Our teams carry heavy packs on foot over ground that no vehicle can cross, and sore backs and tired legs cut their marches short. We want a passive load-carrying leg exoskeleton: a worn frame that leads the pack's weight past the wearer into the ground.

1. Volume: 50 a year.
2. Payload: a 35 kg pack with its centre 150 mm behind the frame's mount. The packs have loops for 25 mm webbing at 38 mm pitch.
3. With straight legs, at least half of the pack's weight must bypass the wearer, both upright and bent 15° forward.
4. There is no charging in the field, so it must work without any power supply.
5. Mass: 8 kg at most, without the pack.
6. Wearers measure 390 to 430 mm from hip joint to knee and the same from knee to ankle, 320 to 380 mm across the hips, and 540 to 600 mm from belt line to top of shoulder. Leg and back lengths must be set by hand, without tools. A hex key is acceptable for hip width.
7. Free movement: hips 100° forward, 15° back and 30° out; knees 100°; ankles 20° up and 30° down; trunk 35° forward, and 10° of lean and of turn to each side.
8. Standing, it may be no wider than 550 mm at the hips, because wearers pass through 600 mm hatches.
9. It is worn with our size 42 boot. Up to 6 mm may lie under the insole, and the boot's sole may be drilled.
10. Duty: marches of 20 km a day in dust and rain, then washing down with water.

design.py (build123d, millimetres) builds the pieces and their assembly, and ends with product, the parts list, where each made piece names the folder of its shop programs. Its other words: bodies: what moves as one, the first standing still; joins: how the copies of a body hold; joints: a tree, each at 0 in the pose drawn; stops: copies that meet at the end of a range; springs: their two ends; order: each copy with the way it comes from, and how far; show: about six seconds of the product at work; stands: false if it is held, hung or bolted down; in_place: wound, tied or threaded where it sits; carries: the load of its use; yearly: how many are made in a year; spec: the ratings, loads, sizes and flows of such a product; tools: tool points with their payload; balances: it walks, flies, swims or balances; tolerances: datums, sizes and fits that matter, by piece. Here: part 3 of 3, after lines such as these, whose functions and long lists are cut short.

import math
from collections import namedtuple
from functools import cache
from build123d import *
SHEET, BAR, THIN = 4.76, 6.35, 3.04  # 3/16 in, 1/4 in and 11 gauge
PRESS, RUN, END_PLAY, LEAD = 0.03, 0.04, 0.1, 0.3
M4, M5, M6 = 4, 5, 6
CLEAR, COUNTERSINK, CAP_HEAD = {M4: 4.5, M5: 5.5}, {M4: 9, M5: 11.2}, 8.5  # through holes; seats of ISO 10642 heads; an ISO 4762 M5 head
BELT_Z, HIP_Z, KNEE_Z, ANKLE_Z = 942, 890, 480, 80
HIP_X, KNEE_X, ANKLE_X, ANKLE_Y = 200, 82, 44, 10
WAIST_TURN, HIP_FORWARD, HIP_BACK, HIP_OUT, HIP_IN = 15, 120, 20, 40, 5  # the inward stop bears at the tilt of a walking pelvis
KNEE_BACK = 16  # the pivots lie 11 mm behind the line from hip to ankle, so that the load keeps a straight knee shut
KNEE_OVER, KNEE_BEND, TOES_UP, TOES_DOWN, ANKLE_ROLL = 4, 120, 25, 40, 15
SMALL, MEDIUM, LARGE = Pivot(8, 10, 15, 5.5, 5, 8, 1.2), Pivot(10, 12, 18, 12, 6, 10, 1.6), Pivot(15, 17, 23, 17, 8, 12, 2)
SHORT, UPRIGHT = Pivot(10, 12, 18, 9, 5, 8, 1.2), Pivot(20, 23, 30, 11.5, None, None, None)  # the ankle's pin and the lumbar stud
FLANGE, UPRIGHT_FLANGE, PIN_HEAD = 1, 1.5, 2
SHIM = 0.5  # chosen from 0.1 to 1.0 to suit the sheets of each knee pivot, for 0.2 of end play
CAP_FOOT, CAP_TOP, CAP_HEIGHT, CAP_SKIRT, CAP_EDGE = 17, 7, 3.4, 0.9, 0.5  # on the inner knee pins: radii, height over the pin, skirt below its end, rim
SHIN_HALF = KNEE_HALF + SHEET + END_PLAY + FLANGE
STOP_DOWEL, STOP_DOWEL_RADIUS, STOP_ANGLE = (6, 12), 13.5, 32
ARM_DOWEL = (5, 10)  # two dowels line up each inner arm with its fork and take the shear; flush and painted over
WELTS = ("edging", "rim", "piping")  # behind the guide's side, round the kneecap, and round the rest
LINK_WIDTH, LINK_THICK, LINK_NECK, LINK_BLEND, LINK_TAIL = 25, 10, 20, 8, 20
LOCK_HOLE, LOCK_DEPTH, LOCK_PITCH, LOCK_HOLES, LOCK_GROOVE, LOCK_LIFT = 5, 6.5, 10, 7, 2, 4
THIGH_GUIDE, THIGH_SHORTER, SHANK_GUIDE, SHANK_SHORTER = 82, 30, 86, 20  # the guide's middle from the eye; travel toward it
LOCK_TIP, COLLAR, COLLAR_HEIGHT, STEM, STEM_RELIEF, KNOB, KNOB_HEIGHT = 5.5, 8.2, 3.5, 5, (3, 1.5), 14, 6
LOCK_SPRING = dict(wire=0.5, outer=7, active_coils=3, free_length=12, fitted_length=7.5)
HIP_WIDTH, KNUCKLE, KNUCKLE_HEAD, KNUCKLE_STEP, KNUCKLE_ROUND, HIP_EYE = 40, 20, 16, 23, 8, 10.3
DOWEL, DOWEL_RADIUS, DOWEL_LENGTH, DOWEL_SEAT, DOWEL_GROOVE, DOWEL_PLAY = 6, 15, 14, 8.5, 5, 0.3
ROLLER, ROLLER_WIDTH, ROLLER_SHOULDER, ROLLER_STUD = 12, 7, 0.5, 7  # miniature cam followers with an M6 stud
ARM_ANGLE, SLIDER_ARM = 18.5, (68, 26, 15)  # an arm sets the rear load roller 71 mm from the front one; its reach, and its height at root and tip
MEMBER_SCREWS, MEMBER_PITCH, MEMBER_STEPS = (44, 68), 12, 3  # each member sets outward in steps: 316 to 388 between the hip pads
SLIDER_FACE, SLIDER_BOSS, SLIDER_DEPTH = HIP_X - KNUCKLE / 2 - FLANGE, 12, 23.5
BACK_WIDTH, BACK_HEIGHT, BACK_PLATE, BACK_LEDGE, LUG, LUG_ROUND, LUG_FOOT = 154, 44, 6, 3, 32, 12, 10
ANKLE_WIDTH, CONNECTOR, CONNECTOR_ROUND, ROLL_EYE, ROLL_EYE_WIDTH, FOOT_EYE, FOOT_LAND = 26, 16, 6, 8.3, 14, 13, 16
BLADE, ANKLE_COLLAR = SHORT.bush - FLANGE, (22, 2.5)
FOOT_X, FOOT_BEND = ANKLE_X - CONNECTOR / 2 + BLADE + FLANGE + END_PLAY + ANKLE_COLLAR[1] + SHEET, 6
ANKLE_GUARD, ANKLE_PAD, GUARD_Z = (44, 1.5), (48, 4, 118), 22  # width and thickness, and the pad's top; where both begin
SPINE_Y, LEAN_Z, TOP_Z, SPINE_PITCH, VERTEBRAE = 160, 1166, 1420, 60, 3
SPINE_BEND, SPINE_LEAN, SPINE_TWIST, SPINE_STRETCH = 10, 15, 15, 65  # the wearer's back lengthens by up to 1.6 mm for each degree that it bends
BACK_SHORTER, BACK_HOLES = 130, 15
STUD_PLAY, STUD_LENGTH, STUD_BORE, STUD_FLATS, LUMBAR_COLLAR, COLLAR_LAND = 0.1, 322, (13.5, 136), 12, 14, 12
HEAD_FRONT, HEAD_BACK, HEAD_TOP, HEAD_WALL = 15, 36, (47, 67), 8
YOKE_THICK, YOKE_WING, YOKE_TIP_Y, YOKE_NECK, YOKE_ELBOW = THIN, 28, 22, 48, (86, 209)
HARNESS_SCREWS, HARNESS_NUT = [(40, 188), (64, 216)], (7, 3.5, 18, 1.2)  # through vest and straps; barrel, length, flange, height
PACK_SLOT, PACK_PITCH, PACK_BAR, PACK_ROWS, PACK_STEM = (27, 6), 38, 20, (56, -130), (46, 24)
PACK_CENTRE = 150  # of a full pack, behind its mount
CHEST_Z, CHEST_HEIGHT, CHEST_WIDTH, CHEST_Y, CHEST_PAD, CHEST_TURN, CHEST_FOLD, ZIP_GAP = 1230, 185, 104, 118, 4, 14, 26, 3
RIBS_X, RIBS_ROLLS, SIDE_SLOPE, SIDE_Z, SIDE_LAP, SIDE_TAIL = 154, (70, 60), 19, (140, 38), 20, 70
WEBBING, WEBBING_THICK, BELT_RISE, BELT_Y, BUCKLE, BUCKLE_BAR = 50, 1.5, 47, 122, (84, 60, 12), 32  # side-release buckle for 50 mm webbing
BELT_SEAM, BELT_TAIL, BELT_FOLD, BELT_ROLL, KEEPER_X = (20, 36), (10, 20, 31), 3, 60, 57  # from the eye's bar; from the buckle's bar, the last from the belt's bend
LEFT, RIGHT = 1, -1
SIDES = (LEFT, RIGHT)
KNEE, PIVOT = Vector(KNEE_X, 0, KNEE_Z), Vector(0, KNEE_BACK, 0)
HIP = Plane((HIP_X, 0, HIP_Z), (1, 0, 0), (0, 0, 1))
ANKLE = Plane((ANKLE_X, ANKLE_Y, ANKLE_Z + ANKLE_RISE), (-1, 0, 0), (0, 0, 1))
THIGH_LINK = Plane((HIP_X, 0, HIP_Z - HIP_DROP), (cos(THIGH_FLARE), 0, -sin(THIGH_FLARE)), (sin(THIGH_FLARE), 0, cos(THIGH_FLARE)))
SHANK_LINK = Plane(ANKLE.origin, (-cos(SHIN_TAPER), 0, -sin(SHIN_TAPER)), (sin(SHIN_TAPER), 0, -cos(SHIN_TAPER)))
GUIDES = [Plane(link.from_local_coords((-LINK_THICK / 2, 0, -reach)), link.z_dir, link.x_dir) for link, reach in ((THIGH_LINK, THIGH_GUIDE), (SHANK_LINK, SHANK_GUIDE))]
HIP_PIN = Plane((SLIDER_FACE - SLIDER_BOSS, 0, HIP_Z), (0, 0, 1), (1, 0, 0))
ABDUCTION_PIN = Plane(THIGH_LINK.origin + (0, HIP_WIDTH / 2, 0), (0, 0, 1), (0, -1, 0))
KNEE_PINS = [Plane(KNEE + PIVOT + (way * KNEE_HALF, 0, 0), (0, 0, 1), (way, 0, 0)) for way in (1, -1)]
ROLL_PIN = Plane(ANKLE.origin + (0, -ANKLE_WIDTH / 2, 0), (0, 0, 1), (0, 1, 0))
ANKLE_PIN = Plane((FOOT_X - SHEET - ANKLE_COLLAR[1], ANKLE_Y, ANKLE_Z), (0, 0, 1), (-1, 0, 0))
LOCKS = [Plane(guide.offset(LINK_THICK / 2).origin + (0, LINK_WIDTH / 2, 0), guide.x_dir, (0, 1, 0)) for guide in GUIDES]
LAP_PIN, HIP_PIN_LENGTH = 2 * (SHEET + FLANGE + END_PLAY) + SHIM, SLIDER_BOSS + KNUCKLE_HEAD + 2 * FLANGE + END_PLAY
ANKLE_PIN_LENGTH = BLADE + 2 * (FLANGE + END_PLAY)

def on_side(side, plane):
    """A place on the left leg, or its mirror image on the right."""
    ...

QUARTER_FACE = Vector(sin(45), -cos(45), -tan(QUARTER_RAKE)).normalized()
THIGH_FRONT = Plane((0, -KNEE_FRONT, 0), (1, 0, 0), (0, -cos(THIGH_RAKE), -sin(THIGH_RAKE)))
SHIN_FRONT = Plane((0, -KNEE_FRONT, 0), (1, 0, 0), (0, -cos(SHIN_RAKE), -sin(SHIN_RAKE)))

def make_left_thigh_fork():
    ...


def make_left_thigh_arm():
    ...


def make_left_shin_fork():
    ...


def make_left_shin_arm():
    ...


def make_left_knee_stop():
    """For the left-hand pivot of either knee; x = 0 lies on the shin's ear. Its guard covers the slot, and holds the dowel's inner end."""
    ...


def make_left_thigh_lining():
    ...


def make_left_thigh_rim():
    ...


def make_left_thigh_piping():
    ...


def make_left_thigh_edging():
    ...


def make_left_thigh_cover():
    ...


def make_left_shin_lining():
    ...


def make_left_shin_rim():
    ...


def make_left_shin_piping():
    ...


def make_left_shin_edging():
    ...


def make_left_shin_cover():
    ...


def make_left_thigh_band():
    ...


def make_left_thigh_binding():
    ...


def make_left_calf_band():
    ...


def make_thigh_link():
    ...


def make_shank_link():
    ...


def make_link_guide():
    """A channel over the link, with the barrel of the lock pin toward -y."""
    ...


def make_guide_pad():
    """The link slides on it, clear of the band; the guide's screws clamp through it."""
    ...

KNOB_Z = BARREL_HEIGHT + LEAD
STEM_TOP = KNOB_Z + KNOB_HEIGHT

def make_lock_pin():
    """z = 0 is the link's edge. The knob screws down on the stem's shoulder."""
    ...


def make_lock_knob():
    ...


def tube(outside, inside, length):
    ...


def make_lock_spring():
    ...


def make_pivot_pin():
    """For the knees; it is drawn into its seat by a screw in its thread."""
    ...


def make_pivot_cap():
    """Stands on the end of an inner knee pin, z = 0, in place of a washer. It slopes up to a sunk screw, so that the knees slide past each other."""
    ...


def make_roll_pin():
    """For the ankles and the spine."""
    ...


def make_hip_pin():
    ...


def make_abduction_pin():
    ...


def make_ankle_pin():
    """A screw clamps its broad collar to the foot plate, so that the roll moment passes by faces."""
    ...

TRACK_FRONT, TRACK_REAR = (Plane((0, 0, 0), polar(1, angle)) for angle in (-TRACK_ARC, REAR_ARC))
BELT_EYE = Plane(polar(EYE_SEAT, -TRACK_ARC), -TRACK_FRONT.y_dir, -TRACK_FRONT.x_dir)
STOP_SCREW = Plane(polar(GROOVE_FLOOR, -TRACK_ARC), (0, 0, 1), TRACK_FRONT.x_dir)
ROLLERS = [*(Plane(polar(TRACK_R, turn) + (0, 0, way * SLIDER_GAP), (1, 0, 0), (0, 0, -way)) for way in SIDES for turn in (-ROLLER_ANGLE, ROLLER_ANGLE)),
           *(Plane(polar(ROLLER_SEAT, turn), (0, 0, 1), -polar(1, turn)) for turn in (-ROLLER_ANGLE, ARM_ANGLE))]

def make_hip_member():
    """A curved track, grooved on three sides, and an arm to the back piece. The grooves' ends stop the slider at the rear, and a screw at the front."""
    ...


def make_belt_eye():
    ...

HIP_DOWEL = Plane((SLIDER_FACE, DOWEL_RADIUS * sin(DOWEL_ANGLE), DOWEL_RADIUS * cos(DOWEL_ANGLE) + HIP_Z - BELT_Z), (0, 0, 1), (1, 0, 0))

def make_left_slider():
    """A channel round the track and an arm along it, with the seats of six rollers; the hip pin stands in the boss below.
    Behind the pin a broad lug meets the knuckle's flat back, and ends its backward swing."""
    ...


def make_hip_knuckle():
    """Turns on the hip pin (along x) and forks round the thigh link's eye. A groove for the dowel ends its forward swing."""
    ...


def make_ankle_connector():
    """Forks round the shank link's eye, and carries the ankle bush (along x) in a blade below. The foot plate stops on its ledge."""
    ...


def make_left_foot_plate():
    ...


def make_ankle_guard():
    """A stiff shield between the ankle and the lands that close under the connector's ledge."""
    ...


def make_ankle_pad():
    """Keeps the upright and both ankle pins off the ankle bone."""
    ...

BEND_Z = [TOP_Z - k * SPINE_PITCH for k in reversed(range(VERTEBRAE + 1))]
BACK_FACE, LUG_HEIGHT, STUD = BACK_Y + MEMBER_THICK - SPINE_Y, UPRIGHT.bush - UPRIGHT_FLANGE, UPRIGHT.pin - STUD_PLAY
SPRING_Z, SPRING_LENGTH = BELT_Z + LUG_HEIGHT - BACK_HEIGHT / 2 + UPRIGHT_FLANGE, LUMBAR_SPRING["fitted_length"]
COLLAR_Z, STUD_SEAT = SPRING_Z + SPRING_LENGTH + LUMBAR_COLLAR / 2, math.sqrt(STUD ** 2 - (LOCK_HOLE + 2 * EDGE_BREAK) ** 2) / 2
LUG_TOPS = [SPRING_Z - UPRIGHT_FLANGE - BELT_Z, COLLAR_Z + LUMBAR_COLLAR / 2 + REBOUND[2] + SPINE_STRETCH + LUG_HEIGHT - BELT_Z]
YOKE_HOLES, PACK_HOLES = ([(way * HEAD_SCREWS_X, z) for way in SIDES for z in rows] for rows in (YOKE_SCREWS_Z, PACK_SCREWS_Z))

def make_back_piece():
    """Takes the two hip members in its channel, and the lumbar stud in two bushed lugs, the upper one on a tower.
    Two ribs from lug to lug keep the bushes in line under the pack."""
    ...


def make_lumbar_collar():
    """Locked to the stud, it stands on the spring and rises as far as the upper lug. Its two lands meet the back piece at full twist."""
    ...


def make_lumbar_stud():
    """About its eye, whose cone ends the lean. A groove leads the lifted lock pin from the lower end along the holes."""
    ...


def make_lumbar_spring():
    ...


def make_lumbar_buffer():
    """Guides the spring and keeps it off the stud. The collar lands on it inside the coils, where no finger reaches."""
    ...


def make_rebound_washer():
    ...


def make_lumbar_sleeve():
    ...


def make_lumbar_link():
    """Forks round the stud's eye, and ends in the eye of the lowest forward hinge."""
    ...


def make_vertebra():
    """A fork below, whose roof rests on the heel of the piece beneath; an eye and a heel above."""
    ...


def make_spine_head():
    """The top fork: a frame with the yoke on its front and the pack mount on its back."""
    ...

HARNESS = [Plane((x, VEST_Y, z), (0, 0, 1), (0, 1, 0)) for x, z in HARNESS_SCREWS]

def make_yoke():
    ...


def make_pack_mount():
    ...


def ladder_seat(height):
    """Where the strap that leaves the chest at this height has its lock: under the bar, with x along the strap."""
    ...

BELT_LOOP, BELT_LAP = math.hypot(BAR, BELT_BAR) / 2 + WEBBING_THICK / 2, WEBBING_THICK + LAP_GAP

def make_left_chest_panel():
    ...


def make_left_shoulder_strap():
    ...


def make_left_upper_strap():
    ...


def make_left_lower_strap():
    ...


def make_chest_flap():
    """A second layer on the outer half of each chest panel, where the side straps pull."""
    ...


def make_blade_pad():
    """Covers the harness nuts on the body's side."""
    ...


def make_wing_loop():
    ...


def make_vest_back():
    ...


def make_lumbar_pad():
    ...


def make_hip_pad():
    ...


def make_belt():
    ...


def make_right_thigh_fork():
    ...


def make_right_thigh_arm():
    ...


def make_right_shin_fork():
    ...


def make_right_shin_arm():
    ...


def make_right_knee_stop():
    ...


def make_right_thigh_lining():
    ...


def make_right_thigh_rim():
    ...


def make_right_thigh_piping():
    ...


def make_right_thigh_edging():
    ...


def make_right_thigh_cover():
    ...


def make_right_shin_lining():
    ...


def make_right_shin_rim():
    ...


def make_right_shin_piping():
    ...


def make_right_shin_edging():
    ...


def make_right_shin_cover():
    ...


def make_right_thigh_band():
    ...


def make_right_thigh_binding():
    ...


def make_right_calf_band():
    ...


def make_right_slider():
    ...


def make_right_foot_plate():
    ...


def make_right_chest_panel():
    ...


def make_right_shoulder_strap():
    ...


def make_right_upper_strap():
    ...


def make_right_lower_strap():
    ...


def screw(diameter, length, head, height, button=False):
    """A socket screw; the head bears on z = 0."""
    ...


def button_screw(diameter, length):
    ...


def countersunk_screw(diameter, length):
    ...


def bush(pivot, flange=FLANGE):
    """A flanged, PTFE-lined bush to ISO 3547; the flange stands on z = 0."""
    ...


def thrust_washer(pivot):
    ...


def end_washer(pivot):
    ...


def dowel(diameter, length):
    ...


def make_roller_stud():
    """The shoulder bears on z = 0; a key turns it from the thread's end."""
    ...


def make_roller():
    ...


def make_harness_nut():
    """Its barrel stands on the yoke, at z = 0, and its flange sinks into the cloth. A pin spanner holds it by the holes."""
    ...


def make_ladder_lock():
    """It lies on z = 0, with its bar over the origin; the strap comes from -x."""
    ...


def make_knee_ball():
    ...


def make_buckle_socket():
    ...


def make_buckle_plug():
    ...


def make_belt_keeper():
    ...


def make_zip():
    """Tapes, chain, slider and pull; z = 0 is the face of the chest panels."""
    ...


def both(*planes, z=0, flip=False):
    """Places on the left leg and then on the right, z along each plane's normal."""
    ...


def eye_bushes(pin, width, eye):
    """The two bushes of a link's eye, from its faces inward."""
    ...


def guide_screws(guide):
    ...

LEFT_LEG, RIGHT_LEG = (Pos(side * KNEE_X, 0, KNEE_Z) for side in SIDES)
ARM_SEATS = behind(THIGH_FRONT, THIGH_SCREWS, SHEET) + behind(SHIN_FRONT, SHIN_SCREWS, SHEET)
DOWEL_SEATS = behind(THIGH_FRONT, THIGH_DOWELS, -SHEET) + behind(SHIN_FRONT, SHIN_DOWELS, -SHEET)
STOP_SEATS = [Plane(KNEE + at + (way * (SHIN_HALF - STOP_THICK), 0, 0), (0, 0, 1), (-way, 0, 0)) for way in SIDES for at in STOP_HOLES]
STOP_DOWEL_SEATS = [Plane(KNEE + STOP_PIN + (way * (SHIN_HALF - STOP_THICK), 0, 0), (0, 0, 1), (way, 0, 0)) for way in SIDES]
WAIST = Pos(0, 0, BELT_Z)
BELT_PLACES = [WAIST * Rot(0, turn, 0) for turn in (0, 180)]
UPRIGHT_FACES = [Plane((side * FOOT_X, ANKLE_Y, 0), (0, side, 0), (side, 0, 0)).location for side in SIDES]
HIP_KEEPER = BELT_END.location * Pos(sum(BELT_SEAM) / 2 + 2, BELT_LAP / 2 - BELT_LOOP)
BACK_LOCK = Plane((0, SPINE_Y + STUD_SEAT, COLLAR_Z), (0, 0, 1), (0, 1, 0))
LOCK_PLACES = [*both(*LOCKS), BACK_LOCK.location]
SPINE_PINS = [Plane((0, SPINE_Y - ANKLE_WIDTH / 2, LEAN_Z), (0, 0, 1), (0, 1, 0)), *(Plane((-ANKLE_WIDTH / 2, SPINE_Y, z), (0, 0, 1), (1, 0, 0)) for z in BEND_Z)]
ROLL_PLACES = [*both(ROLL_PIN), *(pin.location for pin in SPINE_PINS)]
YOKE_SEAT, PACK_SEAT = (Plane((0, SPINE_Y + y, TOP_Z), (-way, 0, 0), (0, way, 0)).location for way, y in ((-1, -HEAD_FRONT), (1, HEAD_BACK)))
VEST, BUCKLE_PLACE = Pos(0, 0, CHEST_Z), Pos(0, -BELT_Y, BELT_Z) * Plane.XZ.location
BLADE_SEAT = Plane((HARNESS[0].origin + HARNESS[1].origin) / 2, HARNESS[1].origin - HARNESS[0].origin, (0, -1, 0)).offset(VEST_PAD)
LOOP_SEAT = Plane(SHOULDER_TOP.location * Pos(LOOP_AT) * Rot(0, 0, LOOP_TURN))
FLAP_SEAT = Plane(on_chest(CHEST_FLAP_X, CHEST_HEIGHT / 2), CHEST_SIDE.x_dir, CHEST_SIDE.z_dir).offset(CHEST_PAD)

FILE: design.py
if __name__ == "__main__":
    small_bush, medium_bush, upright_bush = bush(SMALL), bush(MEDIUM), bush(UPRIGHT, UPRIGHT_FLANGE)
    small_washer, medium_washer, large_washer = (end_washer(pivot) for pivot in (SMALL, MEDIUM, LARGE))
    small_screw, medium_screw, large_screw = (button_screw(pivot.screw, pivot.length) for pivot in (SMALL, MEDIUM, LARGE))
    arm_screw, stop_screw, foot_screw, arm_dowel = countersunk_screw(4, 10), countersunk_screw(4, 12), countersunk_screw(5, 10), dowel(*ARM_DOWEL)
    guide_screw, frame_screw, pack_screw, track_screw = button_screw(4, 16), button_screw(5, 12), button_screw(5, 16), screw(5, 16, CAP_HEAD, 5)
    roller_stud, roller, harness_nut, keeper, ladder_lock = make_roller_stud(), make_roller(), make_harness_nut(), make_belt_keeper(), make_ladder_lock()
    assembly = Compound(children=[
        Pos(0, SPINE_Y, BELT_Z) * make_back_piece(),  # Back piece-1
        *[place * make_hip_member() for place in BELT_PLACES],  # Hip member
        *[Plane((side * x, SPINE_Y + BACK_FACE + BACK_PLATE, BELT_Z), z_dir=(0, 1, 0)).location * frame_screw for side in SIDES for x in MEMBER_SCREWS],  # Member screw
        *[place * BELT_EYE.location * make_belt_eye() for place in BELT_PLACES],  # Belt eye
        *[place * STOP_SCREW.location * track_screw for place in BELT_PLACES],  # Track screw
        Pos(0, 0, BELT_Z) * make_lumbar_pad(),  # Lumbar pad-1
        *[place * make_hip_pad() for place in BELT_PLACES],  # Hip pad
        *[place * make_belt() for place in BELT_PLACES],  # Belt
        BUCKLE_PLACE * make_buckle_socket(),  # Buckle socket-1
        BUCKLE_PLACE * make_buckle_plug(),  # Buckle plug-1
        *[place * at * keeper for place in BELT_PLACES for at in (Pos(KEEPER_X, BELT_LAP / 2 - BELT_Y - BELT_FOLD), HIP_KEEPER)],  # Belt keeper
        *[Pos(0, SPINE_Y, BELT_Z + z + UPRIGHT_FLANGE) * Rot(180, 0, 0) * upright_bush for z in LUG_TOPS],  # Lumbar bush
        Pos(0, SPINE_Y, COLLAR_Z) * make_lumbar_collar(),  # Lumbar collar-1
        Pos(0, SPINE_Y, SPRING_Z) * make_lumbar_spring(),  # Lumbar spring-1
        Pos(0, SPINE_Y, SPRING_Z) * make_lumbar_buffer(),  # Lumbar buffer-1
        Pos(0, SPINE_Y, COLLAR_Z + LUMBAR_COLLAR / 2) * make_rebound_washer(),  # Rebound washer-1
        Pos(0, SPINE_Y, BELT_Z) * make_lumbar_sleeve(),  # Lumbar sleeve-1
        Pos(0, SPINE_Y, LEAN_Z) * make_lumbar_stud(),  # Lumbar stud-1
        Pos(0, SPINE_Y, LEAN_Z) * make_lumbar_link(),  # Lumbar link-1
        *[Pos(0, SPINE_Y, z) * make_vertebra() for z in BEND_Z[:-1]],  # Vertebra
        Pos(0, SPINE_Y, TOP_Z) * make_spine_head(),  # Spine head-1
        VEST * make_yoke(),  # Yoke-1
        *[YOKE_SEAT * Pos(x, z, YOKE_THICK) * frame_screw for x, z in YOKE_HOLES],  # Yoke screw
        PACK_SEAT * make_pack_mount(),  # Pack mount-1
        *[PACK_SEAT * Pos(x, z, BAR) * pack_screw for x, z in PACK_HOLES],  # Pack screw
        *[VEST * place * harness_nut for place in both(*HARNESS)],  # Harness nut
        *[VEST * place * small_screw for place in both(*HARNESS, z=YOKE_THICK)],  # Harness screw
        VEST * make_vest_back(),  # Vest back-1
        VEST * make_left_shoulder_strap(),  # Left shoulder strap-1
        VEST * make_right_shoulder_strap(),  # Right shoulder strap-1
        VEST * make_left_chest_panel(),  # Left chest panel-1
        VEST * make_right_chest_panel(),  # Right chest panel-1
        *[VEST * place * make_chest_flap() for place in both(FLAP_SEAT)],  # Chest flap
        VEST * make_left_upper_strap(),  # Left upper strap-1
        VEST * make_right_upper_strap(),  # Right upper strap-1
        VEST * make_left_lower_strap(),  # Left lower strap-1
        VEST * make_right_lower_strap(),  # Right lower strap-1
        *[VEST * place * ladder_lock for place in both(*map(ladder_seat, SIDE_Z))],  # Ladder lock
        *[VEST * place * make_blade_pad() for place in both(BLADE_SEAT)],  # Blade pad
        *[VEST * place * Rot(90, 0, 0) * make_wing_loop() for place in both(LOOP_SEAT)],  # Wing loop
        VEST * Plane.XZ.offset(CHEST_Y + CHEST_PAD).location * make_zip(),  # Zip-1
        WAIST * make_left_slider(),  # Left slider-1
        WAIST * make_right_slider(),  # Right slider-1
        *[WAIST * place * roller_stud for place in both(*ROLLERS)],  # Roller stud
        *[WAIST * place * roller for place in both(*ROLLERS)],  # Roller
        *[WAIST * place * dowel(DOWEL, DOWEL_LENGTH) for place in both(HIP_DOWEL, z=-DOWEL_SEAT)],  # Hip dowel
        *[place * make_hip_pin() for place in both(HIP_PIN)],  # Hip pin
        *[place * bush(LARGE) for place in both(HIP_PIN, z=SLIDER_BOSS)],  # Hip bush
        *[place * make_hip_knuckle() for place in both(HIP)],  # Hip knuckle
        *[place * thrust_washer(LARGE) for place in both(HIP_PIN, z=HIP_PIN_LENGTH - FLANGE)],  # Hip thrust washer
        *[place * large_washer for place in both(HIP_PIN, z=HIP_PIN_LENGTH)],  # Hip washer
        *[place * large_screw for place in both(HIP_PIN, z=HIP_PIN_LENGTH + LARGE.washer)],  # Hip screw
        *[place * make_abduction_pin() for place in both(ABDUCTION_PIN)],  # Abduction pin
        *[place * medium_bush for place in both(*eye_bushes(ABDUCTION_PIN, HIP_WIDTH, LINK_WIDTH))],  # Abduction bush
        *[place * medium_washer for place in both(ABDUCTION_PIN, z=HIP_WIDTH + END_PLAY)],  # Abduction washer
        *[place * medium_screw for place in both(ABDUCTION_PIN, z=HIP_WIDTH + END_PLAY + MEDIUM.washer)],  # Abduction screw
        *[place * make_thigh_link() for place in both(THIGH_LINK)],  # Thigh link
        *[on_side(side, guide) * Rot(0, 0, 180 * (side == RIGHT)) * make_link_guide() for side in SIDES for guide in GUIDES],  # Link guide
        *[place * make_guide_pad() for place in both(*GUIDES)],  # Guide pad
        *[place * guide_screw for place in both(*guide_screws(GUIDES[0]), *guide_screws(GUIDES[1]))],  # Guide screw
        *[place * make_lock_pin() for place in LOCK_PLACES],  # Lock pin
        *[place * Pos(0, 0, COLLAR_HEIGHT) * make_lock_spring() for place in LOCK_PLACES],  # Lock spring
        *[place * Pos(0, 0, KNOB_Z) * make_lock_knob() for place in LOCK_PLACES],  # Lock knob
        LEFT_LEG * make_left_thigh_fork(),  # Left thigh fork-1
        RIGHT_LEG * make_right_thigh_fork(),  # Right thigh fork-1
        LEFT_LEG * make_left_thigh_arm(),  # Left thigh arm-1
        RIGHT_LEG * make_right_thigh_arm(),  # Right thigh arm-1
        LEFT_LEG * make_left_thigh_lining(),  # Left thigh lining-1
        RIGHT_LEG * make_right_thigh_lining(),  # Right thigh lining-1
        LEFT_LEG * make_left_thigh_rim(),  # Left thigh rim-1
        RIGHT_LEG * make_right_thigh_rim(),  # Right thigh rim-1
        LEFT_LEG * make_left_thigh_piping(),  # Left thigh piping-1
        RIGHT_LEG * make_right_thigh_piping(),  # Right thigh piping-1
        LEFT_LEG * make_left_thigh_edging(),  # Left thigh edging-1
        RIGHT_LEG * make_right_thigh_edging(),  # Right thigh edging-1
        LEFT_LEG * make_left_thigh_cover(),  # Left thigh cover-1
        RIGHT_LEG * make_right_thigh_cover(),  # Right thigh cover-1
        LEFT_LEG * make_left_thigh_band(),  # Left thigh band-1
        RIGHT_LEG * make_right_thigh_band(),  # Right thigh band-1
        LEFT_LEG * make_left_thigh_binding(),  # Left thigh binding-1

        RIGHT_LEG * make_right_thigh_binding(),  # Right thigh binding-1
        LEFT_LEG * make_left_shin_fork(),  # Left shin fork-1
        RIGHT_LEG * make_right_shin_fork(),  # Right shin fork-1
        LEFT_LEG * make_left_shin_arm(),  # Left shin arm-1
        RIGHT_LEG * make_right_shin_arm(),  # Right shin arm-1
        LEFT_LEG * make_left_shin_lining(),  # Left shin lining-1
        RIGHT_LEG * make_right_shin_lining(),  # Right shin lining-1
        LEFT_LEG * make_left_shin_rim(),  # Left shin rim-1
        RIGHT_LEG * make_right_shin_rim(),  # Right shin rim-1
        LEFT_LEG * make_left_shin_piping(),  # Left shin piping-1
        RIGHT_LEG * make_right_shin_piping(),  # Right shin piping-1
        LEFT_LEG * make_left_shin_edging(),  # Left shin edging-1
        RIGHT_LEG * make_right_shin_edging(),  # Right shin edging-1
        LEFT_LEG * make_left_shin_cover(),  # Left shin cover-1
        RIGHT_LEG * make_right_shin_cover(),  # Right shin cover-1
        LEFT_LEG * make_left_calf_band(),  # Left calf band-1
        RIGHT_LEG * make_right_calf_band(),  # Right calf band-1
        *[place * arm_screw for place in both(*ARM_SEATS)],  # Arm screw
        *[place * arm_dowel for place in both(*DOWEL_SEATS)],  # Arm dowel
        *[leg * Pos(SHIN_HALF, KNEE_BACK) * make_left_knee_stop() for leg in (LEFT_LEG, RIGHT_LEG)],  # Left knee stop
        *[leg * Pos(-SHIN_HALF, KNEE_BACK) * make_right_knee_stop() for leg in (LEFT_LEG, RIGHT_LEG)],  # Right knee stop
        *[place * stop_screw for place in both(*STOP_SEATS)],  # Stop screw
        *[place * dowel(*STOP_DOWEL) for place in both(*STOP_DOWEL_SEATS)],  # Stop dowel
        *[place * make_pivot_pin() for place in both(*KNEE_PINS)],  # Pivot pin
        *[place * small_bush for place in both(*KNEE_PINS, z=SHEET + END_PLAY)],  # Pivot bush
        *[place * thrust_washer(SMALL) for place in both(*KNEE_PINS, z=LAP_PIN - SHIM - FLANGE)],  # Pivot thrust washer
        *[place * tube(14, SMALL.pin, SHIM) for place in both(*KNEE_PINS, z=LAP_PIN - SHIM)],  # Pivot shim
        *[place * small_washer for place in both(KNEE_PINS[0], z=LAP_PIN)],  # Pivot washer
        *[place * make_pivot_cap() for place in both(KNEE_PINS[1], z=LAP_PIN)],  # Pivot cap
        *[place * make_knee_ball() for place in both(KNEE_PINS[0], z=LAP_PIN + SMALL.washer)],  # Knee ball
        *[place * foot_screw for place in both(KNEE_PINS[1], z=LAP_PIN + CAP_HEIGHT)],  # Pivot screw
        *[place * make_shank_link() for place in both(SHANK_LINK)],  # Shank link
        *[place * make_roll_pin() for place in ROLL_PLACES],  # Roll pin
        *[place * seat.location * small_bush for place in ROLL_PLACES for seat in eye_bushes(Plane.XY, ANKLE_WIDTH, ROLL_EYE_WIDTH)],  # Roll bush
        *[place * Pos(0, 0, ANKLE_WIDTH + END_PLAY) * small_washer for place in ROLL_PLACES],  # Roll washer
        *[place * Pos(0, 0, ANKLE_WIDTH + END_PLAY + SMALL.washer) * small_screw for place in ROLL_PLACES],  # Roll screw
        *[place * make_ankle_pin() for place in both(ANKLE_PIN)],  # Ankle pin
        *[place * bush(SHORT) for place in both(ANKLE_PIN, z=END_PLAY)],  # Ankle bush
        *[place * thrust_washer(SHORT) for place in both(ANKLE_PIN, z=ANKLE_PIN_LENGTH - FLANGE)],  # Ankle thrust washer
        *[place * small_washer for place in both(ANKLE_PIN, z=ANKLE_PIN_LENGTH)],  # Ankle washer
        *[place * small_screw for place in both(ANKLE_PIN, z=ANKLE_PIN_LENGTH + SHORT.washer)],  # Ankle screw
        *[place * foot_screw for place in both(ANKLE_PIN, z=-ANKLE_COLLAR[1] - SHEET, flip=True)],  # Foot screw
        *[place * make_ankle_connector() for place in both(ANKLE)],  # Ankle connector
        Pos(FOOT_X, ANKLE_Y, 0) * make_left_foot_plate(),  # Left foot plate-1
        Pos(-FOOT_X, ANKLE_Y, 0) * make_right_foot_plate(),  # Right foot plate-1
        *[place * make_ankle_guard() for place in UPRIGHT_FACES],  # Ankle guard
        *[place * Pos(0, 0, ANKLE_GUARD[1]) * make_ankle_pad() for place in UPRIGHT_FACES],  # Ankle pad
    ])


# ======== The product
TAN, OLIVE, BLACK, BRIGHT, STEEL = "#b9ab8f paint", "#3f4a36 fabric", "#141414 fabric", "aluminium", "stainless steel"
AL6061, AL7075, STAINLESS, PIN_STEEL, ACETAL = "aluminium 6061-T6", "aluminium 7075-T6", "stainless steel 303", "stainless steel 420", "acetal (POM)"
BLACK_ANODISED, HARD_ANODISED, THRUST = "black anodised aluminium", "dark grey anodised aluminium", "#b9ab8f plastic"
A2, DARK_A2 = ({"material": "stainless steel 304", "finish": finish} for finish in (STEEL, "blackened stainless steel"))
BRONZE, FOLLOWER = {"material": "phosphor bronze", "finish": "bronze"}, "miniature stainless cam follower 12 x 7 with M6 stud, full complement"
HAND = {LEFT: "Left", RIGHT: "Right"}


def made(name, material, finish, **more):
    return {name: {"folder": name.lower().replace(" ", "_"), "material": material, "finish": finish, **more}}


def handed(name, material, finish):
    return made(f"Left {name}", material, finish) | made(f"Right {name}", material, finish)


def bought(names, article, **more):
    return {name: {"bought": article, **more} for name in names.split(", ")}


def thread(male, d, pitch, start, end):
    return [{"male": male, "d": d, "pitch": pitch, "from": [0, 0, start], "to": [0, 0, end]}]


def copies(name, first, last=None):
    return [f"{name}-{k}" for k in range(first, (last or first) + 1)]


PIECES = {
    **handed("thigh fork", AL7075, TAN), **handed("thigh arm", AL7075, TAN), **handed("shin fork", AL7075, TAN), **handed("shin arm", AL7075, TAN),
    **handed("knee stop", AL7075, BLACK_ANODISED), **handed("foot plate", "aluminium 5052-H32", "#26282a paint"),
    **{name: piece for limb in ("thigh", "shin") for layer in ("lining", *WELTS, "cover") for name, piece in handed(f"{limb} {layer}", "fabric", OLIVE).items()},
    **handed("thigh band", "fabric", BLACK), **handed("calf band", "fabric", BLACK), **handed("upper strap", "fabric", BLACK), **handed("lower strap", "fabric", BLACK),
    **handed("chest panel", "fabric", OLIVE), **handed("shoulder strap", "fabric", OLIVE), **made("Chest flap", "fabric", OLIVE),
    **made("Vest back", "fabric", OLIVE), **made("Lumbar pad", "fabric", OLIVE), **made("Hip pad", "fabric", OLIVE), **made("Belt", "fabric", "#3a3622 fabric"),
    **made("Thigh link", AL7075, BRIGHT), **made("Shank link", AL7075, BRIGHT), **made("Link guide", AL7075, BRIGHT), **made("Guide pad", AL7075, BLACK_ANODISED),
    **made("Lock pin", STAINLESS, STEEL, threads=thread(True, M4, 0.7, KNOB_Z + STEM_RELIEF[1], STEM_TOP)),
    **made("Lock knob", AL6061, BLACK_ANODISED, threads=thread(False, M4, 0.7, 0, KNOB_HEIGHT)), **made("Lock spring", "stainless steel 304", STEEL),
    **made("Pivot cap", AL7075, BLACK_ANODISED), **made("Pivot pin", PIN_STEEL, STEEL), **made("Roll pin", PIN_STEEL, STEEL), **made("Hip pin", PIN_STEEL, STEEL), **made("Abduction pin", PIN_STEEL, STEEL),
    **made("Ankle pin", PIN_STEEL, STEEL), **made("Ankle connector", AL7075, BRIGHT), **made("Hip knuckle", AL7075, BRIGHT),
    **handed("slider", AL7075, BRIGHT), **made("Hip member", AL7075, HARD_ANODISED), **made("Belt eye", AL7075, BLACK_ANODISED), **made("Back piece", AL7075, BRIGHT),
    **made("Lumbar collar", AL7075, BRIGHT), **made("Lumbar stud", AL7075, HARD_ANODISED), **made("Lumbar link", AL7075, BRIGHT),
    **made("Lumbar spring", "spring steel", "blackened steel"), **made("Lumbar buffer", "TPU", "black rubber"), **made("Rebound washer", "rubber EPDM", "black rubber"),
    **made("Lumbar sleeve", "fabric", OLIVE), **made("Blade pad", "fabric", OLIVE), **made("Wing loop", "fabric", OLIVE), **handed("thigh binding", "fabric", "#565a4a fabric"),
    **made("Ankle guard", "ABS", "black plastic"), **made("Ankle pad", "fabric", BLACK),
    **made("Vertebra", AL7075, BRIGHT), **made("Spine head", AL7075, BRIGHT), **made("Yoke", AL7075, TAN), **made("Pack mount", AL7075, BLACK_ANODISED),
    **bought("Pivot bush, Roll bush", "flanged PTFE-lined bush 8 x 10 x 5.5", **BRONZE), **bought("Ankle bush", "flanged PTFE-lined bush 10 x 12 x 9", **BRONZE),
    **bought("Abduction bush", "flanged PTFE-lined bush 10 x 12 x 12", **BRONZE), **bought("Hip bush", "flanged PTFE-lined bush 15 x 17 x 17", **BRONZE),
    **bought("Lumbar bush", "flanged PTFE-lined bush 20 x 23 x 11.5", **BRONZE),
    **bought("Pivot thrust washer", "polymer thrust washer 8 x 15 x 1", material=ACETAL, finish=THRUST),
    **bought("Ankle thrust washer", "polymer thrust washer 10 x 18 x 1", material=ACETAL, finish=THRUST),
    **bought("Hip thrust washer", "polymer thrust washer 15 x 23 x 1", material=ACETAL, finish=THRUST),
    **bought("Pivot shim", "shim ring 8 x 14 x 0.5, DIN 988", **A2), **bought("Pivot washer, Roll washer, Ankle washer", "large washer M5, ISO 7093", **A2),
    **bought("Abduction washer", "large washer M6, ISO 7093", **A2), **bought("Hip washer", "large washer M8, ISO 7093", **A2),
    **bought("Roller stud", FOLLOWER, material=PIN_STEEL, finish=STEEL, threads=thread(True, M6, 1, 0, -ROLLER_STUD)), **bought("Roller", FOLLOWER, material=PIN_STEEL, finish=STEEL),
    # All screws are A2 stainless. They, the knobs and the roller studs are set with medium threadlocker
    **bought("Roll screw, Ankle screw, Harness screw", "ISO7380 M5x8", **DARK_A2), **bought("Abduction screw", "ISO7380 M6x10", **DARK_A2),
    **bought("Hip screw", "ISO7380 M8x12", **DARK_A2), **bought("Arm screw", "ISO10642 M4x10", **DARK_A2), **bought("Stop screw", "ISO10642 M4x12", **DARK_A2),
    **bought("Foot screw, Pivot screw", "ISO10642 M5x10", **A2), **bought("Guide screw", "ISO7380 M4x16", **A2), **bought("Track screw", "ISO4762 M5x16", **A2),
    **bought("Member screw, Yoke screw", "ISO7380 M5x12", **A2), **bought("Pack screw", "ISO7380 M5x16", **A2),
    **bought("Harness nut", "three-hole T-nut M5, flange 18, barrel 3.5 long", **DARK_A2, threads=thread(False, M5, 0.8, 0, -HARNESS_NUT[1] - HARNESS_NUT[3])),
    **bought("Hip dowel", "hardened dowel pin 6 m6 x 14, ISO 8734", material=PIN_STEEL, finish=STEEL),
    **bought("Arm dowel", "hardened dowel pin 5 m6 x 10, ISO 8734", material=PIN_STEEL, finish=TAN),
    **bought("Stop dowel", "hardened dowel pin 6 m6 x 12, ISO 8734", material=PIN_STEEL, finish=TAN),
    **bought("Knee ball", "plastic ball knob 25 with M5 x 8 stud", material="PA6", finish="#d5d83c plastic", grams=11, threads=thread(True, 5, 0.8, 0, -SMALL.length)),
    **bought("Buckle socket, Buckle plug", "side-release buckle for 50 mm webbing", material=ACETAL, finish="#5a5034 plastic"),
    **bought("Ladder lock", "sew-on ladder lock for 50 mm webbing", material=ACETAL, finish="black plastic"),
    **bought("Belt keeper", "elastic keeper loop for 50 mm webbing", material="fabric", finish="#26261c fabric"),
    **bought("Zip", "open-end zip no. 5, 180 mm", material="PA6", finish="#4d3a22 plastic", grams=8),
}


def lock(name, on, plane, pin, spring, bar, housing):
    """The joint, the two stops and the spring of a lock pin."""
    seat = plane.offset(COLLAR_HEIGHT)
    return ({"name": name, "type": "slide", "on": on, "moves": name, "at": list(plane.origin), "axis": list(plane.z_dir), "range": [0, LOCK_LIFT]},
            [{"joint": name, "at": 0, "between": [pin, bar]}, {"joint": name, "at": LOCK_LIFT, "between": [pin, housing]}],
            {"copy": spring, "from": [name, list(seat.origin)], "to": [on, list(seat.offset(LOCK_SPRING["fitted_length"]).origin)]})


def leg(side):
    """The bodies, joins, joints, stops, springs and assembly steps of one leg."""
    hand, low, other = HAND[side], HAND[side].lower(), HAND[-side].lower()

    def each(name, count=1):
        return copies(name, count * (side == RIGHT) + 1, count * (side == RIGHT) + count)

    def one(name):
        return each(name)[0] if name in PIECES else f"{hand} {name}-1"

    def xyz(v):
        return [side * Vector(v).X, Vector(v).Y, Vector(v).Z]

    def put(names, way=None, travel=30):
        return {"put": names if isinstance(names, list) else [names], **({"from": xyz(way), "travel": travel} if way else {})}

    def wound(name):
        """The bands are wrapped round; the welts come sewn into the pad, which is pulled over the fork whole"""
        return {"put": [one(name)], "in_place": "wound"}

    def hinge(name, on, moves, at, axis, span, between, **more):
        """A free hinge. What "hand" holds and lifts is held and lifted by the wearer's leg"""
        joints.append({"name": f"{low} {name}", "type": "hinge", "on": on if on == "pelvis" else f"{low} {on}", "moves": f"{low} {moves}", "at": xyz(at), "axis": axis,
                       "range": span, "holds_by": "hand", "lifted": True, **more})
        stops.extend({"joint": f"{low} {name}", "at": end, "between": between} for end in span)

    pins, bushes, thrusts, shims = (each(f"Pivot {name}", 2) for name in ("pin", "bush", "thrust washer", "shim"))
    washers = [one("Pivot washer"), one("Pivot cap")]
    guides, pads, locks, springs, knobs = (each(name, 2) for name in ("Link guide", "Guide pad", "Lock pin", "Lock spring", "Lock knob"))
    studs, rollers = each("Roller stud", len(ROLLERS)), each("Roller", len(ROLLERS))
    links, limbs, bands = [one("Thigh link"), one("Shank link")], ("thigh", "shin"), ("thigh band", "calf band")
    blocks, stop_dowels = [one(f"{HAND[way * side]} knee stop") for way in SIDES], each("Stop dowel", 2)
    arm_dowels, arm_bolts, guide_bolts, stop_bolts = ([each(name, 2 * count)[k * count:][:count] for k in range(2)]
                                                      for name, count in (("Arm dowel", 2), ("Arm screw", 3), ("Guide screw", 4), ("Stop screw", 2)))
    frames = [[*(one(f"{limb} {name}") for name in ("fork", "arm", "lining", *WELTS, "cover")), one(bands[k]), guides[k], pads[k], springs[k],
               *arm_dowels[k], *arm_bolts[k], *guide_bolts[k]] for k, limb in enumerate(limbs)]
    bodies = {
        "slider": [*map(one, ("slider", "Hip dowel", "Hip pin", "Hip thrust washer", "Hip washer", "Hip screw")), *studs],
        **{f"roller {k + 1}": [name] for k, name in enumerate(rollers)},
        "knuckle": [*map(one, ("Hip knuckle", "Hip bush", "Abduction pin", "Abduction washer", "Abduction screw"))],
        "thigh link": [links[0], *each("Abduction bush", 2)],
        "thigh": [*frames[0], *pins, *thrusts, *shims, *washers, one("Knee ball"), one("Pivot screw"), one("thigh binding")],
        "thigh lock": [locks[0], knobs[0]],
        "shin": [*frames[1], *bushes, *blocks, *stop_dowels, *stop_bolts[0], *stop_bolts[1]],
        "shin lock": [locks[1], knobs[1]],
        "shank link": [links[1], *each("Roll bush", 2)],
        "ankle": [*map(one, ("Ankle connector", "Roll pin", "Roll washer", "Roll screw", "Ankle bush"))],
        "foot": [*map(one, ("foot plate", "Foot screw", "Ankle pin", "Ankle thrust washer", "Ankle washer", "Ankle screw", "Ankle guard", "Ankle pad"))],
    }
    pressed = [(one("Hip pin"), one("slider")), (one("Hip dowel"), one("slider")), (one("Hip bush"), one("Hip knuckle")), (one("Abduction pin"), one("Hip knuckle")),
               (one("Roll pin"), one("Ankle connector")), (one("Ankle bush"), one("Ankle connector")),
               *((name, links[0]) for name in each("Abduction bush", 2)), *((name, links[1]) for name in each("Roll bush", 2)),
               *zip(pins, map(one, ("thigh fork", "thigh arm"))), *zip(bushes, map(one, ("shin fork", "shin arm"))),
               *zip(stop_dowels, map(one, ("shin fork", "shin arm"))), *zip(stop_dowels, blocks),
               *((name, one(f"{limb} {plate}")) for limb, names in zip(limbs, arm_dowels) for name in names for plate in ("fork", "arm"))]
    joins = [[a, b, "press"] for a, b in pressed]
    joins += [[one("Ankle guard"), one("foot plate"), "glue"], [one("Ankle pad"), one("Ankle guard"), "glue"], [one("thigh binding"), one("thigh band"), "sew"]]
    # On cloth, each "glue" is hook and loop, so that the pads peel off and the shoulder straps can be set
    for limb, band in zip(limbs, bands):
        joins += [[one(f"{limb} {welt}"), one(f"{limb} lining"), "sew"] for welt in WELTS]
        joins += [[one(f"{limb} {welt}"), one(f"{limb} cover"), "sew"] for welt in (WELTS if limb == "shin" else ("rim", "piping"))]
        joins += [[one(band), one(f"{limb} piping"), "sew"], [one(f"{limb} cover"), one(f"{limb} fork"), "glue"]]
    joins += [[one(strap), one("chest panel"), how] for strap, how in (("shoulder strap", "glue"), ("upper strap", "sew"), ("lower strap", "sew"))]
    joins += [[name, "Vest back-1", "sew"] for name in (one("shoulder strap"), *each("Ladder lock", 2))]
    joins += [[one("Wing loop"), one("shoulder strap"), "sew"], [one("Blade pad"), "Vest back-1", "glue"]]
    joins += [[name, one("chest panel"), "sew"] for name in ("Zip-1", one("Chest flap"))] + [[name, one("Hip member"), "glue"] for name in ("Lumbar pad-1", one("Hip pad"))]
    joins += [[name, one("Belt"), "sew"] for name in each("Belt keeper", 2)]  # tacked to the outer layer only, so that the tail slides through

    joints, stops, coils, apart = [], [], [], {"after": {f"{other} hip abduction": HIP_OUT}}  # the other leg stands aside
    seats = [Plane(WAIST * on_side(side, seat.offset(ROLLER_SHOULDER + ROLLER_WIDTH / 2))) for seat in ROLLERS]
    hinge("belt slider", "pelvis", "slider", (0, 0, BELT_Z), [0, 0, side], [-WAIST_TURN, WAIST_TURN], [rollers[1], one("Hip member")], **apart)
    stops[0]["between"] = [rollers[-2], one("Track screw")]
    for k, seat in enumerate(seats):
        joints.append({"name": f"{low} roller {k + 1}", "type": "hinge", "on": f"{low} slider", "moves": f"{low} roller {k + 1}", "at": list(seat.origin), "axis": list(seat.z_dir)})
    hinge("hip flexion", "slider", "knuckle", HIP.origin, [-1, 0, 0], [-HIP_BACK, HIP_FORWARD], [one("Hip knuckle"), one("Hip dowel")],
          after={f"{low} hip abduction": 10})  # in a deep squat the padding brushes the belt unless the knees are spread
    stops[-2]["between"] = [one("Hip knuckle"), one("slider")]
    hinge("hip abduction", "knuckle", "thigh link", THIGH_LINK.origin, [0, -side, 0], [-HIP_IN, HIP_OUT], [links[0], one("Hip knuckle")], **apart)
    hinge("knee", "thigh", "shin", KNEE + PIVOT, [1, 0, 0], [-KNEE_OVER, KNEE_BEND], [stop_dowels[0], one("thigh fork")])
    hinge("ankle roll", "shank link", "ankle", ANKLE.origin, [0, -side, 0], [-ANKLE_ROLL, ANKLE_ROLL], [links[1], one("Ankle connector")])
    hinge("ankle flexion", "ankle", "foot", ANKLE_PIN.origin, [-1, 0, 0], [-TOES_DOWN, TOES_UP], [one("foot plate"), one("Ankle connector")])
    spans = [[-shorter, (LOCK_HOLES - 1) * LOCK_PITCH - shorter] for shorter in (THIGH_SHORTER, SHANK_SHORTER)]
    for k, (limb, on, moves) in enumerate((("thigh", "thigh link", "thigh"), ("shin", "shin", "shank link"))):
        guide, name = GUIDES[k], f"{low} {limb}"
        joint, ends, spring = lock(f"{name} lock", name, Plane(on_side(side, LOCKS[k])), locks[k], springs[k], links[k], guides[k])
        joints += [joint, {"name": f"{name} length", "type": "slide", "on": f"{low} {on}", "moves": f"{low} {moves}", "at": xyz(guide.origin), "axis": xyz(guide.x_dir * (2 * k - 1)),
                           "range": spans[k], "after": {f"{name} lock": LOCK_LIFT, **apart["after"]}, "holds_by": [locks[k], links[k]], "lifted": True}]
        stops += [{"joint": f"{name} length", "at": end, "between": [locks[k], links[k]]} for end in spans[k]] + ends
        coils.append(spring)
    joints.sort(key=lambda joint: list(bodies).index(joint["moves"].removeprefix(f"{low} ")))

    def end_of(pin, names):
        return [put(name, pin.z_dir, 12) for name in names]

    def ear_steps(k, plate):
        """A shin ear takes its bush and its knee stop while a driver still reaches them."""
        inward = -KNEE_PINS[k].z_dir
        return [put(one(plate)), put(bushes[k], inward, 10), put(blocks[k], inward, 10), put(stop_bolts[k], inward, 15)]

    def limb_steps(k, front, plates, eye_bush):
        """Fork and inner arm, then guide, lock and link, then the padding."""
        lining, cover = (one(f"{limbs[k]} {name}") for name in ("lining", "cover"))
        out, back = GUIDES[k].z_dir, -front.z_dir
        bar = [put(links[k]), *(put(name, (0, way, 0), 15) for name, way in zip(each(eye_bush, 2), (1 - 2 * k, 2 * k - 1)))]
        guide = [put(guides[k]), put(springs[k], (0, -1, 0), 50), put(locks[k], (0, -1, 0), 55), put(knobs[k], (0, 1, 0), 10), {"group": f"{low} {limbs[k]} bar", "steps": bar},
                 {"put": [f"@{low} {limbs[k]} bar"], "path": [xyz(GUIDES[k].x_dir * spans[k][1]), xyz(out * -30)], "aside": {name: [0, LOCK_LIFT, 0] for name in (locks[k], knobs[k])}}]
        return [*plates, put(arm_dowels[k], back, 15), put(arm_bolts[k], back, 15), put(pads[k], out, 20), {"group": f"{low} {limbs[k]} guide", "steps": guide},
                put(f"@{low} {limbs[k]} guide", out, 30), put(guide_bolts[k], -out, 20), put(lining, (0, 1, 0), 150),
                *(wound(f"{limbs[k]} {welt}") for welt in WELTS), put(cover, (0, -1, 0), 90), wound(bands[k])]

    shin = limb_steps(1, SHIN_FRONT, [*ear_steps(0, "shin fork"), {"group": f"{low} inner shin", "steps": ear_steps(1, "shin arm")}, put(f"@{low} inner shin", -SHIN_FRONT.z_dir, 110)], "Roll bush")
    ankle = [put(one("Ankle connector")), put(one("Ankle bush"), -ANKLE_PIN.z_dir, 12), put(one("Ankle pin"), -ANKLE_PIN.z_dir, 20),
             put(one("foot plate"), -ANKLE_PIN.z_dir, 15), put(one("Foot screw"), -ANKLE_PIN.z_dir, 15), *end_of(ANKLE_PIN, map(one, ("Ankle thrust washer", "Ankle washer", "Ankle screw")))]
    shin += [{"group": f"{low} foot set", "steps": ankle}, put(f"@{low} foot set", (0, 0, -1), 30), put(one("Roll pin"), -ROLL_PIN.z_dir),
             *end_of(ROLL_PIN, (one("Roll washer"), one("Roll screw"))), *(put(one(name), -ANKLE_PIN.z_dir, 15) for name in ("Ankle guard", "Ankle pad"))]
    whole = [*limb_steps(0, THIGH_FRONT, [put(one("thigh fork")), put(one("thigh arm"), -THIGH_FRONT.z_dir, 110)], "Abduction bush"), put(one("thigh binding"), QUARTER_FACE),
             {"group": f"{low} lower leg", "steps": shin}, put(f"@{low} lower leg", (0, 0, -1), 90)]
    for k, last in enumerate((one("Knee ball"), one("Pivot screw"))):
        whole += [put(pins[k], -KNEE_PINS[k].z_dir, 18), put(stop_dowels[k], KNEE_PINS[k].z_dir, 18), *end_of(KNEE_PINS[k], (thrusts[k], shims[k], washers[k], last))]
    out = HIP_PIN.z_dir
    hip = [put(one("slider")), *({"put": [stud, roller], "path": [list(seat.z_dir * 2 * ROLLER_STUD), xyz(out * -30)]} for stud, roller, seat in zip(studs, rollers, seats)),
           put(one("Hip pin"), -out, 45), put(one("Hip dowel"), out, 15),
           {"group": f"{low} knuckle set", "steps": [put(one("Hip knuckle")), put(one("Hip bush"), -out, 20)]}, put(f"@{low} knuckle set", out),
           *end_of(HIP_PIN, map(one, ("Hip thrust washer", "Hip washer", "Hip screw")))]
    steps = [{"group": f"{low} hip", "steps": hip},
             {**put(f"@{low} hip", out), "turn": {"at": [0, 0, BELT_Z], "axis": [0, 0, side], "angle": -2.5 * WAIST_TURN - ARM_ANGLE}},
             put(one("Belt eye"), -TRACK_FRONT.x_dir, 15), put(one("Track screw"), TRACK_FRONT.x_dir, 25),
             {"group": f"{low} leg", "steps": whole}, put(f"@{low} leg", (0, 0, -1)),
             put(one("Abduction pin"), -ABDUCTION_PIN.z_dir, 45), *end_of(ABDUCTION_PIN, (one("Abduction washer"), one("Abduction screw")))]
    return {"bodies": {f"{low} {name}": parts for name, parts in bodies.items()}, "joins": joins, "joints": joints, "stops": stops, "springs": coils, "order": steps}


def step(names, way=None, travel=30):
    return {"put": names, **({"from": list(way), "travel": travel} if way else {})}


def spine():
    """The collar turns and rises on its spring in the back piece, and the stud is set in the collar; then come the sideways hinge and the four forward ones."""
    at, up, back, front = [0, SPINE_Y, COLLAR_Z], [0, 0, 1], [0, 1, 0], [0, -1, 0]
    pin, knob, spring = (f"Lock {name}-{len(LOCK_PLACES)}" for name in ("pin", "knob", "spring"))
    collar, stud, lugs = "Lumbar collar-1", "Lumbar stud-1", copies("Lumbar bush", 1, 2)
    lifter, buffer, rebound = "Lumbar spring-1", "Lumbar buffer-1", "Rebound washer-1"
    names = ["lumbar stud", "lumbar link", *(f"vertebra {k + 1}" for k in range(VERTEBRAE)), "shoulders"]
    blocks = [stud, "Lumbar link-1", *copies("Vertebra", 1, VERTEBRAE), "Spine head-1"]
    bodies = {"pelvis": ["Back piece-1", *lugs, lifter, buffer], "lumbar collar": [collar, spring, rebound], "back lock": [pin, knob]}
    bodies |= {name: [block] for name, block in zip(names, blocks)}
    lock_joint, stops, coil = lock("back lock", "lumbar collar", BACK_LOCK, pin, spring, stud, collar)
    twist, length = [-SPINE_TWIST, SPINE_TWIST], [-BACK_SHORTER, (BACK_HOLES - 1) * LOCK_PITCH - BACK_SHORTER]
    joints = [{"name": "lumbar", "type": "turn-slide", "on": "pelvis", "moves": "lumbar collar", "at": at, "axis": up,
               "range": {"slide": [0, SPINE_STRETCH], "turn": twist}, "holds_by": "hand"}, lock_joint,
              # With the pin lifted, the spine and vest draw right out of the hip frame, for packing
              {"name": "back length", "type": "slide", "on": "lumbar collar", "moves": "lumbar stud", "at": at, "axis": up, "range": length,
               "after": {"back lock": LOCK_LIFT, "lumbar.slide": SPINE_STRETCH}, "holds_by": [pin, stud], "comes_out": True}]
    stops += [{"joint": "lumbar.slide", "at": 0, "between": [collar, buffer]}, {"joint": "lumbar.slide", "at": SPINE_STRETCH, "between": [rebound, "Back piece-1"]},
              *({"joint": "lumbar.turn", "at": end, "between": [collar, "Back piece-1"]} for end in twist), {"joint": "back length", "at": length[0], "between": [pin, stud]}]
    joins, column = [[name, "Back piece-1", "press"] for name in lugs] + [[rebound, collar, "glue"], ["Lumbar sleeve-1", "Back piece-1", "glue"]], [step([stud])]
    for k, axle in enumerate(SPINE_PINS):
        count = len(SIDES) + k + 1
        roll_pin, washer, end_screw = (f"Roll {name}-{count}" for name in ("pin", "washer", "screw"))
        bushes, name, span = copies("Roll bush", 2 * count - 1, 2 * count), f"spine bend {k}" if k else "spine lean", [0, SPINE_BEND] if k else [-SPINE_LEAN, SPINE_LEAN]
        bodies[names[k]] += bushes
        bodies[names[k + 1]] += [roll_pin, washer, end_screw]
        joints.append({"name": name, "type": "hinge", "on": names[k], "moves": names[k + 1], "at": list(axle.offset(ANKLE_WIDTH / 2).origin), "axis": list(axle.z_dir),
                       "range": span, "holds_by": "hand"})
        stops += [{"joint": name, "at": end, "between": blocks[k:k + 2]} for end in span]
        joins += [[roll_pin, blocks[k + 1], "press"], *([bush, blocks[k], "press"] for bush in bushes)]
        column += [step(bushes[:1], -axle.z_dir, 15), step(bushes[1:], axle.z_dir, 15), step([blocks[k + 1]], up), step([roll_pin], -axle.z_dir),
                   step([washer], axle.z_dir, 12), step([end_screw], axle.z_dir, 12)]
    order = [{"put": lugs[:1], "path": [[0, 0, 2 * LUG_HEIGHT], [0, 40, 0]]}, step(lugs[1:], up, 15),
             {"group": "collar", "steps": [step([collar]), step([spring], front, 45), step([pin], front, 50), step([knob], back, 10), step([rebound], up, 10)]},
             {"group": "lifter", "steps": [step([buffer]), step([lifter], up, 70)]}, step(["@lifter"], back, 40), step(["@collar"], back, 40),
             {"group": "spine", "steps": column}, {**step(["@spine"], up, 120), "aside": {name: [0, LOCK_LIFT, 0] for name in (pin, knob)}}]
    lift = {"copy": lifter, "from": ["pelvis", [0, SPINE_Y, SPRING_Z]], "to": ["lumbar collar", [0, SPINE_Y, SPRING_Z + SPRING_LENGTH]]}
    return {"bodies": bodies, "joins": joins, "joints": joints, "stops": stops, "springs": [coil, lift], "order": order}


SPINE, LEGS = spine(), [leg(side) for side in SIDES]
STRAPS = [f"{hand} {kind} strap-1" for kind in ("shoulder", "upper", "lower") for hand in HAND.values()]
VEST_PIECES = ["Vest back-1", "Zip-1", "Left chest panel-1", "Right chest panel-1", *copies("Chest flap", 1, 2), *STRAPS,
               *copies("Ladder lock", 1, 4), *copies("Blade pad", 1, 2), *copies("Wing loop", 1, 2)]
SPINE["bodies"]["shoulders"] += ["Yoke-1", "Pack mount-1", *VEST_PIECES, *copies("Yoke screw", 1, 4), *copies("Pack screw", 1, 4),
                                 *copies("Harness nut", 1, 4), *copies("Harness screw", 1, 4)]
HARNESS_WAYS = [Plane(place).z_dir for place in both(*HARNESS)]
PAYLOAD, LEG_LOAD = 35, 385  # kg; N on one leg, pack and frame together
PACK = [0, SPINE_Y + HEAD_BACK + BAR + PACK_CENTRE, TOP_Z + sum(PACK_ROWS) / 2]
# The legs' hinges are free and pass no torque. A hip's inward stop bears 68 N m (the pack over one foot) and its rear stop 172 (the pack tipped back, on one leg);
# the stops of a knee bear 55, those of an ankle 16, and the heels of the spine 66.


def gathered(key):
    return [item for part in (SPINE, *LEGS) for item in part[key]]


def pose(left, right, bend=0, turn=0, spread=0, stretch=0, lean=0):
    """Hip, knee and ankle of each leg; the forward bend of a spine hinge; the turn of the belt sliders; the legs' spread; the back's stretch and lean."""
    move = {f"spine bend {k + 1}": bend for k in range(len(BEND_Z))} | {"spine lean": lean, "lumbar.turn": turn, "lumbar.slide": stretch}
    for side, angles in zip(SIDES, (left, right)):
        names = ("hip flexion", "knee", "ankle flexion", "belt slider", "hip abduction", "ankle roll")
        move |= {f"{HAND[side].lower()} {name}": value for name, value in zip(names, (*angles, -side * turn, spread, -min(spread, ANKLE_ROLL)))}
    return move


product = {
    "name": "Passive load-carrying leg exoskeleton",
    "yearly": 50,
    "pieces": PIECES,
    "bodies": SPINE["bodies"] | LEGS[0]["bodies"] | LEGS[1]["bodies"],
    "joins": gathered("joins"),
    "joints": gathered("joints"),
    "stops": gathered("stops"),
    "springs": gathered("springs"),
    # Each fork and its inner arm are clamped in the knee's jig, with one mandrel through both pivot bores, and the two dowel holes are reamed through both.
    # Each knee stop is screwed to its shin ear, and the stop dowel's seat is reamed through both.
    # They are then marked, and stay a set through painting and assembly.
    "tolerances": {"together": [*([f"{hand} {limb} fork", f"{hand} {limb} arm"] for hand in HAND.values() for limb in ("thigh", "shin")),
                                *([f"{HAND[side]} shin {plate}", f"{HAND[side * way]} knee stop"] for side in SIDES for plate, way in (("fork", 1), ("arm", -1)))]},
    # There is no supply, motor, sensor or cable.
    "order": [
        step(["Back piece-1"]), step(copies("Hip member", 1, 2), [0, -1, 0]), step(copies("Member screw", 1, 4), [0, 1, 0], 15),
        *LEGS[0]["order"], *LEGS[1]["order"], *SPINE["order"],
        step(["Yoke-1"], [0, -1, 0]), step(copies("Yoke screw", 1, 4), [0, -1, 0]), step(["Pack mount-1"], [0, 1, 0]), step(copies("Pack screw", 1, 4), [0, 1, 0]),
        {"group": "vest", "steps": [step(["Vest back-1"]), step(copies("Ladder lock", 1, 4), [0, 1, 0]), step(STRAPS[:2], [0, 0, 1]),
                                    step(["Left chest panel-1", "Right chest panel-1"], [0, -1, 0]), {"put": STRAPS[2:], "in_place": "threaded"},
                                    step(["Zip-1", *copies("Chest flap", 1, 2)], [0, -1, 0])]},
        step(["@vest"], [0, -1, 0], 150), step(copies("Wing loop", 1, 2), [0, 0, 1], 15),
        *(step([f"Harness {name}-{k + 1}"], way * sign, 15) for k, way in enumerate(HARNESS_WAYS) for name, sign in (("nut", -1), ("screw", 1))),
        step(copies("Blade pad", 1, 2), [0, -1, 0], 15),
        {"put": ["Lumbar sleeve-1"], "in_place": "wound"}, step(["Lumbar pad-1"], [0, -1, 0], 40), *(step([f"Hip pad-{k + 1}"], [-side, 0, 0]) for k, side in enumerate(SIDES)),
        step(["Buckle socket-1", "Buckle plug-1"], [0, -1, 0]), step(copies("Belt keeper", 1, 4), [0, -1, 0]), {"put": copies("Belt", 1, 2), "in_place": "threaded"},
    ],
    "show": [
        {"move": pose((26, 10, 0), (-14, 22, 8), 1, 8, 3, lean=3), "seconds": 1.1},
        {"move": pose((-14, 22, 8), (26, 10, 0), 1, -8, 3, lean=-3), "seconds": 1.2},
        {"move": pose((75, 95, 18), (0, 0, 0), 3.5, 0, 3, 20), "seconds": 1.5},
        {"move": pose((0, 12, -20), (0, 12, -20), 0, 0, 15, lean=10), "seconds": 1.4},
        {"move": pose((0, 0, 0), (0, 0, 0)), "seconds": 0.8},
    ],
    "tools": [{"on": "Pack mount-1", "at": PACK, "payload_kg": PAYLOAD}],
    "carries": [{"on": ["Pack mount-1"], "newtons": round(PAYLOAD * 9.81)}],
    # Over a straight leg it leads the pack's weight to the ground. The wearer moves it and keeps it upright:
    # his vest takes the pack's backward pull, 210 N and level, and his own knee takes the moment while it is bent.
    "balances": True,
    "stands": False,
    "spec": {"grams": 6000,
             "loads": [*({"on": f"{hand} foot plate-1", "newtons": LEG_LOAD, "way": [0, 0, 1]} for hand in HAND.values()),
                       {"on": "Pack mount-1", "newtons": round(PAYLOAD * 9.81), "way": [0, 0, -1], "at": PACK}]},
}
